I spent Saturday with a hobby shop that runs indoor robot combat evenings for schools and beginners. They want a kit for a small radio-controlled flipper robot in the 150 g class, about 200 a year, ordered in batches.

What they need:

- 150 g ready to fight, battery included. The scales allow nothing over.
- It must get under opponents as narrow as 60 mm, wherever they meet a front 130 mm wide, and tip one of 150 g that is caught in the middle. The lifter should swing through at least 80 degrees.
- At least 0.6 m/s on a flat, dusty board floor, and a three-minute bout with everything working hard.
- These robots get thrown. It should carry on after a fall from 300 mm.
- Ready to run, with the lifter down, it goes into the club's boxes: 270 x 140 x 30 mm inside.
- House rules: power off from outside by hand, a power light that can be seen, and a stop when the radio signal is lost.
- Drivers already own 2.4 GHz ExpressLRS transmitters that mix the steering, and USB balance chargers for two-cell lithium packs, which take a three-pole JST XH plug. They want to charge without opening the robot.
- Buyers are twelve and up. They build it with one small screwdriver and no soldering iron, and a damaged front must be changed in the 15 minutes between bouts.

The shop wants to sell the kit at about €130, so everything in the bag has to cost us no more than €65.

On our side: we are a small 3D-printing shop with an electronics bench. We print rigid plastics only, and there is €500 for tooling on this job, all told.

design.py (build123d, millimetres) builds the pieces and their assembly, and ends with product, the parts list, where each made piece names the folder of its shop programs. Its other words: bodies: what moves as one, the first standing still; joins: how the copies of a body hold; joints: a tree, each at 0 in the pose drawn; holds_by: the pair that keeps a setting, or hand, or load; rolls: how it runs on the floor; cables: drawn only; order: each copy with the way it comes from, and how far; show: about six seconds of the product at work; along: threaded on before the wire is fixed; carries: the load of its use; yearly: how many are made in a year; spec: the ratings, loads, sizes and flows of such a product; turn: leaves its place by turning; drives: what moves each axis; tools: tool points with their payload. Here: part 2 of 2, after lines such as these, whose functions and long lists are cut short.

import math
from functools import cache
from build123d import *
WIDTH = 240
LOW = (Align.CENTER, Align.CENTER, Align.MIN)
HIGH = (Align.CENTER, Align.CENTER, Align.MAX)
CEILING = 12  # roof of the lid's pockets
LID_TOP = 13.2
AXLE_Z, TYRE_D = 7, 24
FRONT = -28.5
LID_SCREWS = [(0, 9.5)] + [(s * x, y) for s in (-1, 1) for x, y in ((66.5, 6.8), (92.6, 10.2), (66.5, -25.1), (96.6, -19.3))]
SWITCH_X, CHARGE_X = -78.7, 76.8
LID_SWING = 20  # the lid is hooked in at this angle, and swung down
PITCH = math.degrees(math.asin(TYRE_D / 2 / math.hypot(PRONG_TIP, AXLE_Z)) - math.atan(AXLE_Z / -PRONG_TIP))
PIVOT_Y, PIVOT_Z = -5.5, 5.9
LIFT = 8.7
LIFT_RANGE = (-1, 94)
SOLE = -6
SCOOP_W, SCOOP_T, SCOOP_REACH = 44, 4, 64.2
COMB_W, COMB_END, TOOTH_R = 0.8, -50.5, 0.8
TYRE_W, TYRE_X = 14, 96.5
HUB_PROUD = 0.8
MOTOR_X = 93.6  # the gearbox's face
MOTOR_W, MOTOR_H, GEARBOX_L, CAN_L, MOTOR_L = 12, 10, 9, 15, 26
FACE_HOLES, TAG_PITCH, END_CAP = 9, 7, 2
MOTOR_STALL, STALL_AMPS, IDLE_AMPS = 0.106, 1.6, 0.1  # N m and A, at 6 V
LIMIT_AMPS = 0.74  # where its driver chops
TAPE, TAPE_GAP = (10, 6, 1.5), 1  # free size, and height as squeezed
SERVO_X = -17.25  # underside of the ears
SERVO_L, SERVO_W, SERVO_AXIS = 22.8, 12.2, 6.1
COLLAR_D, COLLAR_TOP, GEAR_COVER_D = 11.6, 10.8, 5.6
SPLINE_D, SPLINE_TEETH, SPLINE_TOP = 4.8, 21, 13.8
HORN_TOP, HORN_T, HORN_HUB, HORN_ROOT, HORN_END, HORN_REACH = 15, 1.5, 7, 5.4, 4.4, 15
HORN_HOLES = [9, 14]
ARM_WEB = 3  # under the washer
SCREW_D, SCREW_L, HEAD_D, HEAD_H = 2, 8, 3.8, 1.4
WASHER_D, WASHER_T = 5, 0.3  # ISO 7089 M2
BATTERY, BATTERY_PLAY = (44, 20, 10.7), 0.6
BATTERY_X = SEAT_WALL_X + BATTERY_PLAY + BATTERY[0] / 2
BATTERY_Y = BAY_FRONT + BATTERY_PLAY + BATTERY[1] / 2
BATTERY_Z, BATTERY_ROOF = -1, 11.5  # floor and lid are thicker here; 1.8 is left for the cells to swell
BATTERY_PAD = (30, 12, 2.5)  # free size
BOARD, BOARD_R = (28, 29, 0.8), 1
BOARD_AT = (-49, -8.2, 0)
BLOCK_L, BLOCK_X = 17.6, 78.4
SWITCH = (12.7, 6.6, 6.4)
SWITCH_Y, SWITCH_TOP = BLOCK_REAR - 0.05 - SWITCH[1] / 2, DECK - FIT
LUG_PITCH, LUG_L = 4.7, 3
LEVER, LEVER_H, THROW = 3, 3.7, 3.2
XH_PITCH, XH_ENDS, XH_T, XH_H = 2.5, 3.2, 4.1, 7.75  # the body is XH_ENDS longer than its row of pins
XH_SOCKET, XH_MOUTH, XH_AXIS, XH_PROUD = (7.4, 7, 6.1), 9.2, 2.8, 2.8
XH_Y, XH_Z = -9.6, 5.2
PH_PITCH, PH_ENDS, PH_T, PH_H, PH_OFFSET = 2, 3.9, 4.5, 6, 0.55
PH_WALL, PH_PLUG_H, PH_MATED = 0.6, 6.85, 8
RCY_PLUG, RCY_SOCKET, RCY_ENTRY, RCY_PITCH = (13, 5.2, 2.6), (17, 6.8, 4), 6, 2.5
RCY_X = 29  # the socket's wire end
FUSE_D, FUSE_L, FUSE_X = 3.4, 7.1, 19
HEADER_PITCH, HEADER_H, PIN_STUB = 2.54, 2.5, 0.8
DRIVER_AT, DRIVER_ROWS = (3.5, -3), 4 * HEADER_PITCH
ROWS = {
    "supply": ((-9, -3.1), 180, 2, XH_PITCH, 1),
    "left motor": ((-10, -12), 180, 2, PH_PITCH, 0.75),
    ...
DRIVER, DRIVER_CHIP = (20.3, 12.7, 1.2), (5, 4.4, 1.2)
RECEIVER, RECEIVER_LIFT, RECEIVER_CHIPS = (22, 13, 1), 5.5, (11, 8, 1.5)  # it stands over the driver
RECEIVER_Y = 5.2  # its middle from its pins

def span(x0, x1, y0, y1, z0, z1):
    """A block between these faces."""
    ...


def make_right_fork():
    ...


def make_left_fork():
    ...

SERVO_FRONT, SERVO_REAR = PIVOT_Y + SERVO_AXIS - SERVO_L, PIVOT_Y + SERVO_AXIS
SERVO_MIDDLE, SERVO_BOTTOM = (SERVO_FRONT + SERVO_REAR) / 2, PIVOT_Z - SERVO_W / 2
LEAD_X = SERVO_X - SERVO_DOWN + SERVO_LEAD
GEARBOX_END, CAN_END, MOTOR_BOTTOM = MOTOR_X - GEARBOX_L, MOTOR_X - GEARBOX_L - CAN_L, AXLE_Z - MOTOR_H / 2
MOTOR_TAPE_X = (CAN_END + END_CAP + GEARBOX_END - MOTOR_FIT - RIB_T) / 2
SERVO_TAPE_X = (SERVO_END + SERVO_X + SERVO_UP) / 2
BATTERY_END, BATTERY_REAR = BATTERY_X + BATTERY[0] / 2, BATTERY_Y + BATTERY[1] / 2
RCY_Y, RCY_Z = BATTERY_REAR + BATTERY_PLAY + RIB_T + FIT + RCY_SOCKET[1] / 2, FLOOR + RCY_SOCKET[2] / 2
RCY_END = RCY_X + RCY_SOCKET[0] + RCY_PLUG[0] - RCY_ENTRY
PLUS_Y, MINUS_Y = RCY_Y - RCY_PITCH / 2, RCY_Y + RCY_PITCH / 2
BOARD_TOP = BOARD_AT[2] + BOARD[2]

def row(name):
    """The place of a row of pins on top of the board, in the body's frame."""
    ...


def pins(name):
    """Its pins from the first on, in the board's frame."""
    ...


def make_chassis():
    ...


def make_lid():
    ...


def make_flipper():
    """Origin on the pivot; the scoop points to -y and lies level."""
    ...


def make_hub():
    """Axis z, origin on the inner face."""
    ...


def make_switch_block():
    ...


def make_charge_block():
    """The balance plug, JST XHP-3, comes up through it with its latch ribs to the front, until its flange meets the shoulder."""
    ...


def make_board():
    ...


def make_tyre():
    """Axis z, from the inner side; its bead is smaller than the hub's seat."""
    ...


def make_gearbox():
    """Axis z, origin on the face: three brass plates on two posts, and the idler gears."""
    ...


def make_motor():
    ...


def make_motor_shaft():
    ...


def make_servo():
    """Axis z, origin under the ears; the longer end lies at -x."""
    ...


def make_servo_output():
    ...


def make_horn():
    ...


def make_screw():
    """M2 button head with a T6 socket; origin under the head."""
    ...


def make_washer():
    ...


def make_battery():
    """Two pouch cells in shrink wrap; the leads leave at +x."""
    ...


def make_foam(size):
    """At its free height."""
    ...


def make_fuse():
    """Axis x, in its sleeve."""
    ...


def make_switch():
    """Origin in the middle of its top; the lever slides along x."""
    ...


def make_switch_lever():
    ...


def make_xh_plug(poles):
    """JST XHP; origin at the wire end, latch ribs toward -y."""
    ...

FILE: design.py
def solder_pins(name):
    """A row's pins, through the board and clipped under it."""
    *_, poles, pitch, hole = ROWS[name]
    with BuildPart() as stubs:
        with GridLocations(pitch, 0, poles, 1):
            Cylinder(hole / 2 - 0.05, BOARD[2] + PIN_STUB, align=HIGH)
    return stubs.part


XH_SEAT = Pos(0, -XH_MOUTH - XH_PROUD, XH_AXIS) * Rot(-90, 0, 0)  # the plug in its socket
PH_SEAT = Pos(0, -PH_OFFSET, PH_MATED)


def make_supply_socket():
    """JST S2B-XH-A; origin between its pins, on the board; the mouth faces -y."""
    width, depth, height = XH_SOCKET
    with BuildPart() as socket:
        add(span(-width / 2, width / 2, -XH_MOUTH, depth - XH_MOUTH, 0, height))
        add(span(-width / 2, width / 2, depth - XH_MOUTH, XH_MOUTH - depth, 0, XH_AXIS))  # foot over the bent pins
        add(solder_pins("supply"))
        add(XH_SEAT * make_xh_plug(2), mode=Mode.SUBTRACT)
    return socket.part


def make_ph_plug(poles):
    """JST PHR; origin at the wire end, key toward +y."""
    length = (poles - 1) * PH_PITCH + PH_ENDS
    with BuildPart() as plug:
        Box(length, PH_T, PH_MATED - PH_H, align=HIGH)
        Box(length - 2 * PH_WALL, PH_T - 2 * PH_WALL, PH_PLUG_H, align=HIGH)
        with Locations((0, PH_WALL)):
            Box(length - PH_ENDS - PH_WALL, PH_T - 2 * PH_WALL, PH_PLUG_H - PH_WALL, align=HIGH)  # key
    return plug.part


def make_ph_socket(name):
    """JST B2B-PH-K or B3B-PH-K; origin in the middle of its pins, on the board."""
    poles = ROWS[name][2]
    with BuildPart() as socket:
        with Locations((0, -PH_OFFSET)):
            Box((poles - 1) * PH_PITCH + PH_ENDS, PH_T, PH_H, align=LOW)
        add(solder_pins(name))
        add(PH_SEAT * make_ph_plug(poles), mode=Mode.SUBTRACT)
    return socket.part


def make_motor_driver():
    """On its two pin headers; origin in the middle of its inputs' pins, on the board."""
    with BuildPart() as driver:
        with Locations((0, 0), (0, DRIVER_ROWS)):
            Box(DRIVER[0], HEADER_PITCH, HEADER_H, align=LOW)
            add(solder_pins("driver in"))
        with Locations((0, DRIVER_ROWS / 2, HEADER_H)):
            Box(*DRIVER, align=LOW)
            with Locations((0, 0, DRIVER[2])):
                Box(*DRIVER_CHIP, align=LOW)
    return driver.part


def make_receiver():
    """On its pin header; origin in the middle of the pins, on the board."""
    with BuildPart() as receiver:
        Box(ROWS["receiver"][2] * HEADER_PITCH, HEADER_PITCH, RECEIVER_LIFT, align=LOW)
        add(solder_pins("receiver"))
        with Locations((0, RECEIVER_Y, RECEIVER_LIFT)):
            Box(*RECEIVER, align=LOW)
            with Locations((0, 0, RECEIVER[2])):
                Box(*RECEIVER_CHIPS, align=LOW)
            with Locations((2 - RECEIVER[0] / 2, 0, RECEIVER[2])):
                Box(2, 7, 1.1, align=LOW)  # ceramic aerial
    return receiver.part


def make_battery_socket():
    """JST RCY, along x from its wire end."""
    with BuildPart() as socket:
        Box(*RCY_SOCKET, align=(Align.MIN, Align.CENTER, Align.CENTER))
        chamfer(socket.edges().filter_by(Axis.X), 0.3)
        with Locations((RCY_SOCKET[0] - RCY_ENTRY, 0)):
            add(make_battery_plug(), mode=Mode.SUBTRACT)
    return socket.part


def make_battery_plug():
    with BuildPart() as plug:
        Box(*RCY_PLUG, align=(Align.MIN, Align.CENTER, Align.CENTER))
        chamfer(plug.edges().filter_by(Axis.X).group_by(Axis.Z)[-1], 0.7)  # keyed
    return plug.part


BODY = Pos(0, 0, TYRE_D / 2) * Rot(PITCH, 0, 0) * Pos(0, 0, -AXLE_Z)
ARM = BODY * Pos(0, PIVOT_Y, PIVOT_Z) * Rot(-LIFT, 0, 0)
DRIVES = [BODY * Plane((s * MOTOR_X, 0, AXLE_Z), x_dir=(0, s, 0), z_dir=(s, 0, 0)).location for s in (-1, 1)]
SERVO = BODY * Pos(SERVO_X, PIVOT_Y, PIVOT_Z) * Plane.YZ.location
HORN = ARM * Pos(SERVO_X, 0, 0) * Plane.YZ.location
TAPES = [Pos(s * MOTOR_TAPE_X, 0, MOTOR_BOTTOM - TAPE_GAP) for s in (-1, 1)] + [Pos(SERVO_TAPE_X, SERVO_MIDDLE + s * SERVO_L / 4, SERVO_BOTTOM - TAPE_GAP) for s in (-1, 1)]
MOTORS = ("left motor", "right motor")

if __name__ == "__main__":
    screw, hub, tyre, gearbox, motor, shaft = make_screw(), make_hub(), make_tyre(), make_gearbox(), make_motor(), make_motor_shaft()
    assembly = Compound(children=[
        BODY * make_chassis(),  # Chassis-1
        BODY * make_left_fork(),  # Left fork-1
        BODY * make_right_fork(),  # Right fork-1
        BODY * make_lid(),  # Lid-1
        ARM * make_flipper(),  # Flipper-1
        *[drive * Pos(0, 0, TYRE_X - HUB_PROUD - MOTOR_X) * hub for drive in DRIVES],  # Hub
        *[drive * Pos(0, 0, TYRE_X - MOTOR_X) * tyre for drive in DRIVES],  # Tyre
        *[drive * gearbox for drive in DRIVES],  # Gearbox
        *[drive * motor for drive in DRIVES],  # Motor
        *[drive * shaft for drive in DRIVES],  # Motor shaft
        SERVO * make_servo(),  # Servo-1
        HORN * make_servo_output(),  # Servo output-1
        HORN * make_horn(),  # Horn-1
        HORN * Pos(0, 0, HORN_TOP + ARM_WEB) * make_washer(),  # Washer-1
        HORN * Pos(0, 0, HORN_TOP + ARM_WEB + WASHER_T) * screw,  # Horn screw-1
        *[BODY * Pos(x, y, LID_TOP) * screw for x, y in LID_SCREWS],  # Screw
        *[HORN * Pos(-r, 0, HORN_TOP - HORN_T) * Rot(180, 0, 0) * screw for r in HORN_HOLES],  # Screw
        BODY * Pos(-BLOCK_X, 0, 0) * make_switch_block(),  # Switch block-1
        BODY * Pos(SWITCH_X, SWITCH_Y, SWITCH_TOP) * make_switch(),  # Switch-1
        BODY * Pos(SWITCH_X - THROW / 2, SWITCH_Y, SWITCH_TOP) * make_switch_lever(),  # Switch lever-1
        BODY * Pos(BLOCK_X, 0, 0) * make_charge_block(),  # Charge block-1
        BODY * Pos(CHARGE_X, XH_Y, XH_Z) * make_xh_plug(3),  # Balance plug-1
        BODY * Pos(BOARD_AT) * make_board(),  # Control board-1
        BODY * row("driver in") * make_motor_driver(),  # Motor driver-1
        BODY * row("receiver") * make_receiver(),  # Receiver-1
        BODY * row("supply") * make_supply_socket(),  # Supply socket-1
        BODY * row("supply") * XH_SEAT * make_xh_plug(2),  # Supply plug-1
        *[BODY * row(name) * make_ph_socket(name) for name in MOTORS],  # Motor socket
        *[BODY * row(name) * PH_SEAT * make_ph_plug(2) for name in MOTORS],  # Motor plug
        BODY * row("servo") * make_ph_socket("servo"),  # Servo socket-1
        BODY * row("servo") * PH_SEAT * make_ph_plug(3),  # Servo plug-1
        BODY * Pos(BATTERY_X, BATTERY_Y, BATTERY_Z) * make_battery(),  # Battery-1
        BODY * Pos(BATTERY_X, BATTERY_Y, BATTERY_Z + BATTERY[2]) * make_foam(BATTERY_PAD),  # Battery pad-1
        BODY * Pos(RCY_X, RCY_Y, RCY_Z) * make_battery_socket(),  # Battery socket-1
        BODY * Pos(RCY_END - RCY_PLUG[0], RCY_Y, RCY_Z) * make_battery_plug(),  # Battery plug-1
        BODY * Pos(FUSE_X, PLUS_Y, RCY_Z) * make_fuse(),  # Fuse-1
        *[BODY * place * make_foam(TAPE) for place in TAPES],  # Tape
    ])


def at(x, y, z, frame=BODY):
    """A point of that frame in the product."""
    return [round(v, 3) for v in (frame * Pos(x, y, z)).position]


def way(x, y, z):
    """A direction of the body in the product."""
    return [round(v, 5) for v in Vector(x, y, z).normalized().rotate(Axis.X, PITCH)]


def wire(d, colour, *corners):
    """A silicone wire in the body: straight between these corners, and bent round each to a little over three diameters."""
    legs = FilletPolyline(*corners, radius=3.1 * d).wire().order_edges() if len(corners) > 2 else [Edge.make_line(*corners)]
    stations = [(leg @ 0, leg % 0) for leg in legs] + [(legs[-1] @ 1, legs[-1] % 1)]
    return {"d": d, "finish": colour + " rubber", "through": [["body", at(*p), way(*t)] for p, t in stations]}


def over_pin(name, k, z):
    """The point at height z over a pin of the board, counted from 0."""
    return BOARD_AT[0] + pins(name)[k].X, BOARD_AT[1] + pins(name)[k].Y, z


def into_plug(name, k):
    """The last two corners of a wire that comes down into a PH plug."""
    return over_pin(name, k, OVERHEAD), over_pin(name, k, BOARD_TOP + PH_MATED)


UP = way(0, 0, 1)
GEARMOTOR = "micro metal gear motor N20, high power, carbon brushes, 6 V, 50:1, 625 rpm, stall 0.106 N m at 1.6 A"
HV_SERVO = "hobby servo micro 13 g, metal gears, 6 to 8.4 V, 0.28 N m at 7.4 V"
SERVO_STALL = 0.28  # N m
WHEEL_PEAK = round(MOTOR_STALL * (LIMIT_AMPS - IDLE_AMPS) / (STALL_AMPS - IDLE_AMPS), 3)
SLIDE_SWITCH = "slide switch SPDT, 12.7 x 6.6, 5 A 28 V DC, solder lugs"
RCY = "JST RCY two-pole battery connector, 3 A"
XH2, PH2, PH3 = "JST XH two-pole connector, side entry, 3 A", "JST PH two-pole connector, top entry, 2 A", "JST PH three-pole connector, top entry, 2 A"
WHITE = "#f6ede6 plastic"
POWER, SIGNAL = 1.2, 0.8  # over the insulation of 24 and 28 AWG wire
OVERHEAD = CEILING - 0.6  # where the wires turn down into the plugs
POWER_LANE, MOTOR_LANE = 7.3, 6.1  # the wires' lanes behind the servo's ear
TAG_X, TAG_Y = MOTOR_X - MOTOR_L, TAG_PITCH / 2
LUG_Z = SWITCH_TOP - SWITCH[2] - LUG_L + 0.6
SUPPLY_END = (row("supply") * XH_SEAT).position  # where the wires enter the supply plug
MINUS_X, PLUS_X = SUPPLY_END.X + XH_PITCH / 2, SUPPLY_END.X - XH_PITCH / 2
SOCKETS = ["Supply socket-1", "Motor socket-1", "Motor socket-2", "Servo socket-1"]
M2 = {"male": True, "d": SCREW_D, "from": [0, 0, 0], "to": [0, 0, -SCREW_L]}

product = {
    "name": "150 g flipper robot",
    "yearly": 200,
    "pieces": {
        "Chassis": {"folder": "chassis", "material": "PA12", "finish": WHITE},
        "Left fork": {"folder": "left_fork", "material": "PA12", "finish": WHITE},
        "Right fork": {"folder": "right_fork", "material": "PA12", "finish": WHITE},
        "Flipper": {"folder": "flipper", "material": "PA12", "finish": WHITE},
        "Lid": {"folder": "lid", "material": "PA12", "finish": WHITE},
        "Switch block": {"folder": "switch_block", "material": "ABS", "finish": WHITE},
        "Charge block": {"folder": "charge_block", "material": "ABS", "finish": WHITE},
        "Hub": {"folder": "hub", "material": "PA12", "finish": "white plastic"},
        "Control board": {"folder": "control_board", "material": "FR4", "finish": "black plastic"},
        "Receiver": {"bought": "radio receiver module, ExpressLRS 2.4 GHz, five PWM outputs, ceramic aerial, 22 x 13, 4.5 to 8.4 V, 0.1 A", "material": "FR4", "finish": "black plastic", "grams": 2.2},
        "Motor driver": {"bought": "dual H-bridge motor driver module DRV8833, 2.7 to 10.8 V, 1.2 A a motor, sense and sleep pins brought out, 20.3 x 12.7", "material": "FR4", "finish": "green plastic", "grams": 1.6},
        "Supply socket": {"bought": XH2, "material": "PA6", "finish": "white plastic", "grams": 0.35},
        "Supply plug": {"bought": XH2, "material": "PA6", "finish": "white plastic", "grams": 0.25},
        "Motor socket": {"bought": PH2, "material": "PA6", "finish": "white plastic", "grams": 0.15},
        "Motor plug": {"bought": PH2, "material": "PA6", "finish": "white plastic", "grams": 0.15},
        "Servo socket": {"bought": PH3, "material": "PA6", "finish": "white plastic", "grams": 0.2},
        "Servo plug": {"bought": PH3, "material": "PA6", "finish": "white plastic", "grams": 0.2},
        "Tyre": {"bought": "toy-system rubber tyre 24 x 14, shallow offset tread", "material": "rubber", "finish": "black rubber", "grams": 2.6},
        "Gearbox": {"bought": GEARMOTOR, "material": "brass", "finish": "brass", "grams": 3.2},
        "Motor": {"bought": GEARMOTOR, "material": "steel", "finish": "zinc steel", "grams": 5.6},
        "Motor shaft": {"bought": GEARMOTOR, "material": "steel", "finish": "steel", "grams": 1.2},
        "Servo": {"bought": HV_SERVO, "material": "PA6-GF30", "finish": "black plastic", "grams": 12.7},
        "Servo output": {"bought": HV_SERVO, "material": "brass", "finish": "brass", "grams": 0.7,
                         "threads": [{"male": False, "d": SCREW_D, "pitch": 0.4, "from": [0, 0, SPLINE_TOP], "to": [0, 0, SPLINE_TOP - 4.5]}]},
        "Horn": {"bought": "servo horn, single arm, 21-tooth spline", "material": "aluminium", "finish": "aluminium", "grams": 0.5},
        "Washer": {"bought": "ISO7089 M2"},
        "Horn screw": {"bought": "machine screw M2 x 8, button head, hexalobular T6, black, with locking patch", "material": "steel", "finish": "blackened steel", "grams": 0.25, "threads": [{**M2, "pitch": 0.4}]},
        "Screw": {"bought": "thread-forming screw for plastics M2 x 8, button head, hexalobular T6", "material": "steel", "finish": "zinc steel", "grams": 0.22, "threads": [{**M2, "pitch": -0.8}]},
        "Switch": {"bought": SLIDE_SWITCH, "material": "steel", "finish": "zinc steel", "grams": 1.4},
        "Switch lever": {"bought": SLIDE_SWITCH, "material": "PA6", "finish": "black plastic", "grams": 0.1},
        "Battery": {"bought": "lithium polymer battery pack 2S, 7.4 V, 260 mAh, 35 C, with balance lead", "material": "pouch cells in shrink wrap", "finish": "#2b4f9e plastic", "grams": 16.5},
        "Balance plug": {"bought": "JST XH three-pole balance plug", "material": "PA6", "finish": "white plastic", "grams": 0.3},
        "Battery socket": {"bought": RCY, "material": "PA6", "finish": "red plastic", "grams": 0.5},
        "Battery plug": {"bought": RCY, "material": "PA6", "finish": "red plastic", "grams": 0.3},
        "Fuse": {"bought": "axial fuse 3 A slow, 3.4 x 7.1, in shrink sleeve", "material": "ceramic", "finish": "green plastic", "grams": 0.3},
        "Tape": {"bought": "double-sided foam tape pad 10 x 6 x 1.5", "material": "foam", "finish": "black rubber", "grams": 0.02},
        "Battery pad": {"bought": "self-adhesive soft foam pad 30 x 12 x 2.5", "material": "foam", "finish": "black rubber", "grams": 0.05},
    },
    "bodies": {
        "body": ["Chassis-1"],
        "left wheel": ["Motor shaft-1", "Hub-1", "Tyre-1"],
        "right wheel": ["Motor shaft-2", "Hub-2", "Tyre-2"],
        "flipper": ["Servo output-1", "Horn-1", "Flipper-1", "Washer-1", "Horn screw-1", "Screw-10", "Screw-11"],
        "lever": ["Switch lever-1"],
    },
    # The hub's flat carries the torque and its crush ribs hold it on; the tyre is stretched over a knurl between two flanges
    "joins": [
        *[[f"Hub-{k}", f"Motor shaft-{k}", "press"] for k in (1, 2)], *[[f"Tyre-{k}", f"Hub-{k}", "press"] for k in (1, 2)],
        *[[f"{side} fork-1", "Chassis-1", "press"] for side in ("Left", "Right")],
        *[[f"Tape-{k}", other, "glue"] for k, drive in enumerate(["Motor-1", "Motor-2", "Servo-1", "Servo-1"], 1) for other in ("Chassis-1", drive)],
        ["Battery pad-1", "Battery-1", "glue"],
        ["Fuse-1", "Chassis-1", "snap"],
        *[[part, "Control board-1", "solder"] for part in ("Motor driver-1", "Receiver-1", *SOCKETS)],
    ],
    "joints": [
        {"name": "left wheel", "type": "hinge", "on": "body", "moves": "left wheel", "at": at(-MOTOR_X, 0, AXLE_Z), "axis": [1, 0, 0]},
        {"name": "right wheel", "type": "hinge", "on": "body", "moves": "right wheel", "at": at(MOTOR_X, 0, AXLE_Z), "axis": [1, 0, 0]},
        {"name": "flipper", "type": "hinge", "on": "body", "moves": "flipper", "at": at(SERVO_X + COLLAR_TOP, PIVOT_Y, PIVOT_Z), "axis": [-1, 0, 0], "range": [a - LIFT for a in LIFT_RANGE]},
        {"name": "power", "type": "slide", "on": "body", "moves": "lever", "at": at(SWITCH_X, SWITCH_Y, SWITCH_TOP), "axis": [1, 0, 0], "range": [0, THROW], "holds_by": ["Switch lever-1", "Switch-1"]},
    ],
    # The wheels' speed is that at 6 V; the pack gives a quarter more. Their peak is what the driver's current limit leaves: three times what the tyres
    # pass on with an opponent aboard. The flipper's range is set by the transmitter's end points.
    "drives": [
        *[{"joint": f"{side} wheel", "by": [f"Gearbox-{k}", f"Motor shaft-{k}"], "rated": 0.025, "peak": WHEEL_PEAK, "speed": 3750} for k, side in ((1, "left"), (2, "right"))],
        {"joint": "flipper", "by": ["Servo-1", "Servo output-1"], "rated": 0.093, "peak": SERVO_STALL, "speed": 600},
    ],
    "tools": [{"on": "Flipper-1", "at": at(0, COMB_END, SOLE + SCOOP_T, ARM), "payload_kg": 0.15}],
    "rolls": {"along": [0, -1, 0], "wheels": [["left wheel", "Tyre-1"], ["right wheel", "Tyre-2"]]},

    # One rail. Battery: 7.4 V (8.4 full), 9 A at most, through the RCY connector (3 A), the fuse (3 A slow) and the slide switch (5 A), which is the stop, to the board's J1 (3 A).
    # It feeds the receiver A1, the power light D1, the driver on J5 and J6, and the servo.
    # The most that flows, also when both wheels reverse, is 2 x 0.74 + 1.2 + 0.1 = 2.8 A, and 2.9 A on a full pack.
    # Motors: left by the driver's bridge B and J2, right by its bridge A and J3 (2 A). R1 and R2 make each bridge chop at 0.74 A, so a jammed motor takes 2.1 W.
    # The transmitter mixes the steering; the receiver gives each bridge two duty-cycle outputs, and its failsafe sets them to nought.
    # Servo, 1.2 A at stall: the receiver's fifth output and J4 (2 A).
    # Flat pack: U1 puts the driver to sleep when the rail, smoothed over a second or more, is under 6 V; receiver and servo stay on.
    # Charging: the balance lead, straight to both cells, the pack has no protection of its own
    "cables": [
        wire(POWER, "red", (BATTERY_END, -9.6, 4), (59, -9.6, 4), (59, PLUS_Y, RCY_Z), (RCY_END, PLUS_Y, RCY_Z)),  # battery plus to its plug
        wire(POWER, "black", (BATTERY_END, -11, 4), (61, -11, 4), (61, MINUS_Y, RCY_Z), (RCY_END, MINUS_Y, RCY_Z)),  # battery minus to its plug
        wire(POWER, "red", (RCY_X, PLUS_Y, RCY_Z), (FUSE_X + FUSE_L / 2, PLUS_Y, RCY_Z)),  # socket plus to the fuse
        wire(POWER, "red", (FUSE_X - FUSE_L / 2, PLUS_Y, RCY_Z), (13, PLUS_Y, RCY_Z), (7, 5.9, 2.3), (-5, 5.9, 2.3), (-11, POWER_LANE, 2.3), (-59, POWER_LANE, 2.3), (-65, 0, 2.2), (-65, -11, 0),
             (SWITCH_X + 3, -11, 0), (SWITCH_X + 0.6, SWITCH_Y, LUG_Z)),  # fuse to the switch's middle lug
        wire(POWER, "red", (SWITCH_X + LUG_PITCH + 0.6, SWITCH_Y, LUG_Z), (PLUS_X - 7.5, -8.6, LUG_Z), (PLUS_X - 7.5, SUPPLY_END.Y + 3.8, SUPPLY_END.Z), (PLUS_X, SUPPLY_END.Y + 3.8, SUPPLY_END.Z),
             (PLUS_X, SUPPLY_END.Y, SUPPLY_END.Z)),  # switch to the supply plug
        wire(POWER, "black", (RCY_X, MINUS_Y, RCY_Z), (26, MINUS_Y, RCY_Z), (22, 5.9, 1.4), (12, 5.9, SUPPLY_END.Z), (-5, 5.9, SUPPLY_END.Z), (-11, POWER_LANE, SUPPLY_END.Z), (MINUS_X, POWER_LANE, SUPPLY_END.Z),
             (MINUS_X, SUPPLY_END.Y, SUPPLY_END.Z)),  # socket minus to the supply plug
        wire(SIGNAL, "red", (-TAG_X, -TAG_Y, AXLE_Z), (-64.9, -TAG_Y, AXLE_Z), (-64.9, -19, OVERHEAD), (-62.5, -23.3, OVERHEAD), *into_plug("left motor", 0)),  # left motor
        wire(SIGNAL, "black", (-TAG_X, TAG_Y, AXLE_Z), (-63.5, TAG_Y - 0.3, AXLE_Z), (-63.5, -16, OVERHEAD), *into_plug("left motor", 1)),
        *[wire(SIGNAL, colour, (TAG_X, s * TAG_Y, AXLE_Z), (62, s * TAG_Y, AXLE_Z), (50, 5.9, z + 4), (26, 5.9, z + 4), (14, 4.4, z + 3), (3, 4.4, z), (-5, 4.4, z), (-11, MOTOR_LANE, z),
               (-40 - 2 * k, MOTOR_LANE, z), (-44 - 2 * k, MOTOR_LANE, OVERHEAD), *into_plug("right motor", k)) for k, s, colour, z in ((0, 1, "red", 3.5), (1, -1, "black", 2.6))],  # right motor
        *[wire(SIGNAL, colour, (LEAD_X, SERVO_REAR - 1, PIVOT_Z + 1 - k), (LEAD_X, 5 + k, PIVOT_Z + 1 - k), (LEAD_X - 3, 5 + k, OVERHEAD), (-35.2 - k, 5 + k, OVERHEAD), *into_plug("servo", k))
          for k, colour in enumerate(("orange", "red", "brown"))],  # servo
        *[wire(SIGNAL, colour, (BATTERY_END, -15, 2.5 - k), (58, -15, 2.5 - k), (64, XH_Y, 1.2 - k), (CHARGE_X + k * XH_PITCH, XH_Y, 1.2 - k), (CHARGE_X + k * XH_PITCH, XH_Y, XH_Z))
          for k, colour in ((-1, "black"), (0, "white"), (1, "red"))],  # balance lead
    ],
    # Each motor and the servo come with lead and plug; battery socket, fuse, switch and supply plug are one loom. The board goes in first, and each is plugged in at its seat.
    # The stock driver comes with both sense pins linked to ground, which would bypass R1 and R2: the two links are cut before it is soldered in.
    # The gearbox's last gear is backed while the wheel is pressed on, and the servo is powered to rest before the horn goes on.
    "order": [
        {"put": ["Chassis-1"]},
        {"put": ["Left fork-1", "Right fork-1"], "from": UP, "travel": 15},
        {"group": "board", "steps": [{"put": ["Control board-1"]}, *[{"put": parts, "from": UP, "travel": 10} for parts in (SOCKETS, ["Motor driver-1"], ["Receiver-1"])]]},
        {"put": ["@board"], "from": UP, "travel": 15},
        {"put": [f"Tape-{k + 1}" for k in range(len(TAPES))], "from": UP, "travel": 15},
        {"group": "switch", "steps": [{"put": ["Switch block-1"]}, {"put": ["Switch-1", "Switch lever-1"], "from": way(0, 1, 0), "travel": 10}]},
        {"put": ["@switch"], "from": UP, "travel": 15},
        {"put": ["Supply plug-1"], "path": [[5.3 * v for v in way(0, 1, 0)], [12 * v for v in UP]]},
        {"put": ["Fuse-1"], "from": UP, "travel": 15},
        {"put": ["Battery-1"], "from": UP, "travel": 15},
        {"put": ["Battery pad-1"], "from": UP, "travel": 10},
        {"group": "charge port", "steps": [{"put": ["Charge block-1"]}, {"put": ["Balance plug-1"], "from": way(0, 0, -1), "travel": 15}]},
        {"put": ["@charge port"], "from": UP, "travel": 15},
        *[step for k, s in ((1, -1), (2, 1)) for step in (
            {"group": f"wheel {k}", "steps": [{"put": [f"Hub-{k}"]}, {"put": [f"Tyre-{k}"], "from": [s, 0, 0], "travel": 16}]},
            {"group": f"drive {k}", "steps": [{"put": [f"Gearbox-{k}", f"Motor-{k}", f"Motor shaft-{k}"]}, {"put": [f"@wheel {k}"], "from": [s, 0, 0], "travel": 12}]},
            {"put": [f"@drive {k}"], "from": UP, "travel": 25})],
        {"group": "arm", "steps": [{"put": ["Flipper-1"]}, {"put": ["Horn-1"], "from": [-1, 0, 0], "travel": 20}, {"put": ["Screw-10", "Screw-11"], "from": [-1, 0, 0], "travel": 20}]},
        {"group": "weapon", "steps": [{"put": ["Servo-1", "Servo output-1"]}, {"put": ["@arm"], "from": [1, 0, 0], "travel": 25},
                                      {"put": ["Washer-1"], "from": [1, 0, 0], "travel": 25}, {"put": ["Horn screw-1"], "from": [1, 0, 0], "travel": 30}]},
        {"put": ["@weapon"], "from": UP, "travel": 25},
        {"put": ["Motor plug-1", "Motor plug-2", "Servo plug-1"], "from": UP, "travel": 8},
        {"put": ["Battery socket-1", "Battery plug-1"], "from": UP, "travel": 15},
        {"put": ["Lid-1"], "turn": {"at": at(0, FRONT, LID_TOP), "axis": [1, 0, 0], "angle": LID_SWING}, "from": UP, "travel": 30},
        {"put": [f"Screw-{k + 1}" for k in range(len(LID_SCREWS))], "from": UP, "travel": 12},
    ],
    "show": [
        {"move": {"power": THROW}, "seconds": 0.4},
        {"light": True, "seconds": 0.2},
        {"move": {"flipper": LIFT_RANGE[0] - LIFT}, "seconds": 0.4},
        {"move": {"roll": 120}, "seconds": 1.4},
        {"move": {"flipper": LIFT_RANGE[1] - LIFT}, "seconds": 0.5},
        {"move": {"flipper": LIFT_RANGE[0] - LIFT}, "seconds": 0.7},
        {"move": {"roll": 0}, "seconds": 1.4},
        {"move": {"flipper": 60}, "seconds": 0.4},
        {"move": {"flipper": 0}, "seconds": 0.6},
    ],
    "carries": [{"on": ["Flipper-1"], "newtons": 1.5}],  # an opponent of 150 g
    "spec": {
        "size": [WIDTH, None, None],
        "grams": 150,
        "volts": 7.4,
        "loads": [{"joint": "flipper", "newton_metres": SERVO_STALL}, *[{"joint": f"{side} wheel", "newton_metres": MOTOR_STALL} for side in ("left", "right")]],
    },
}
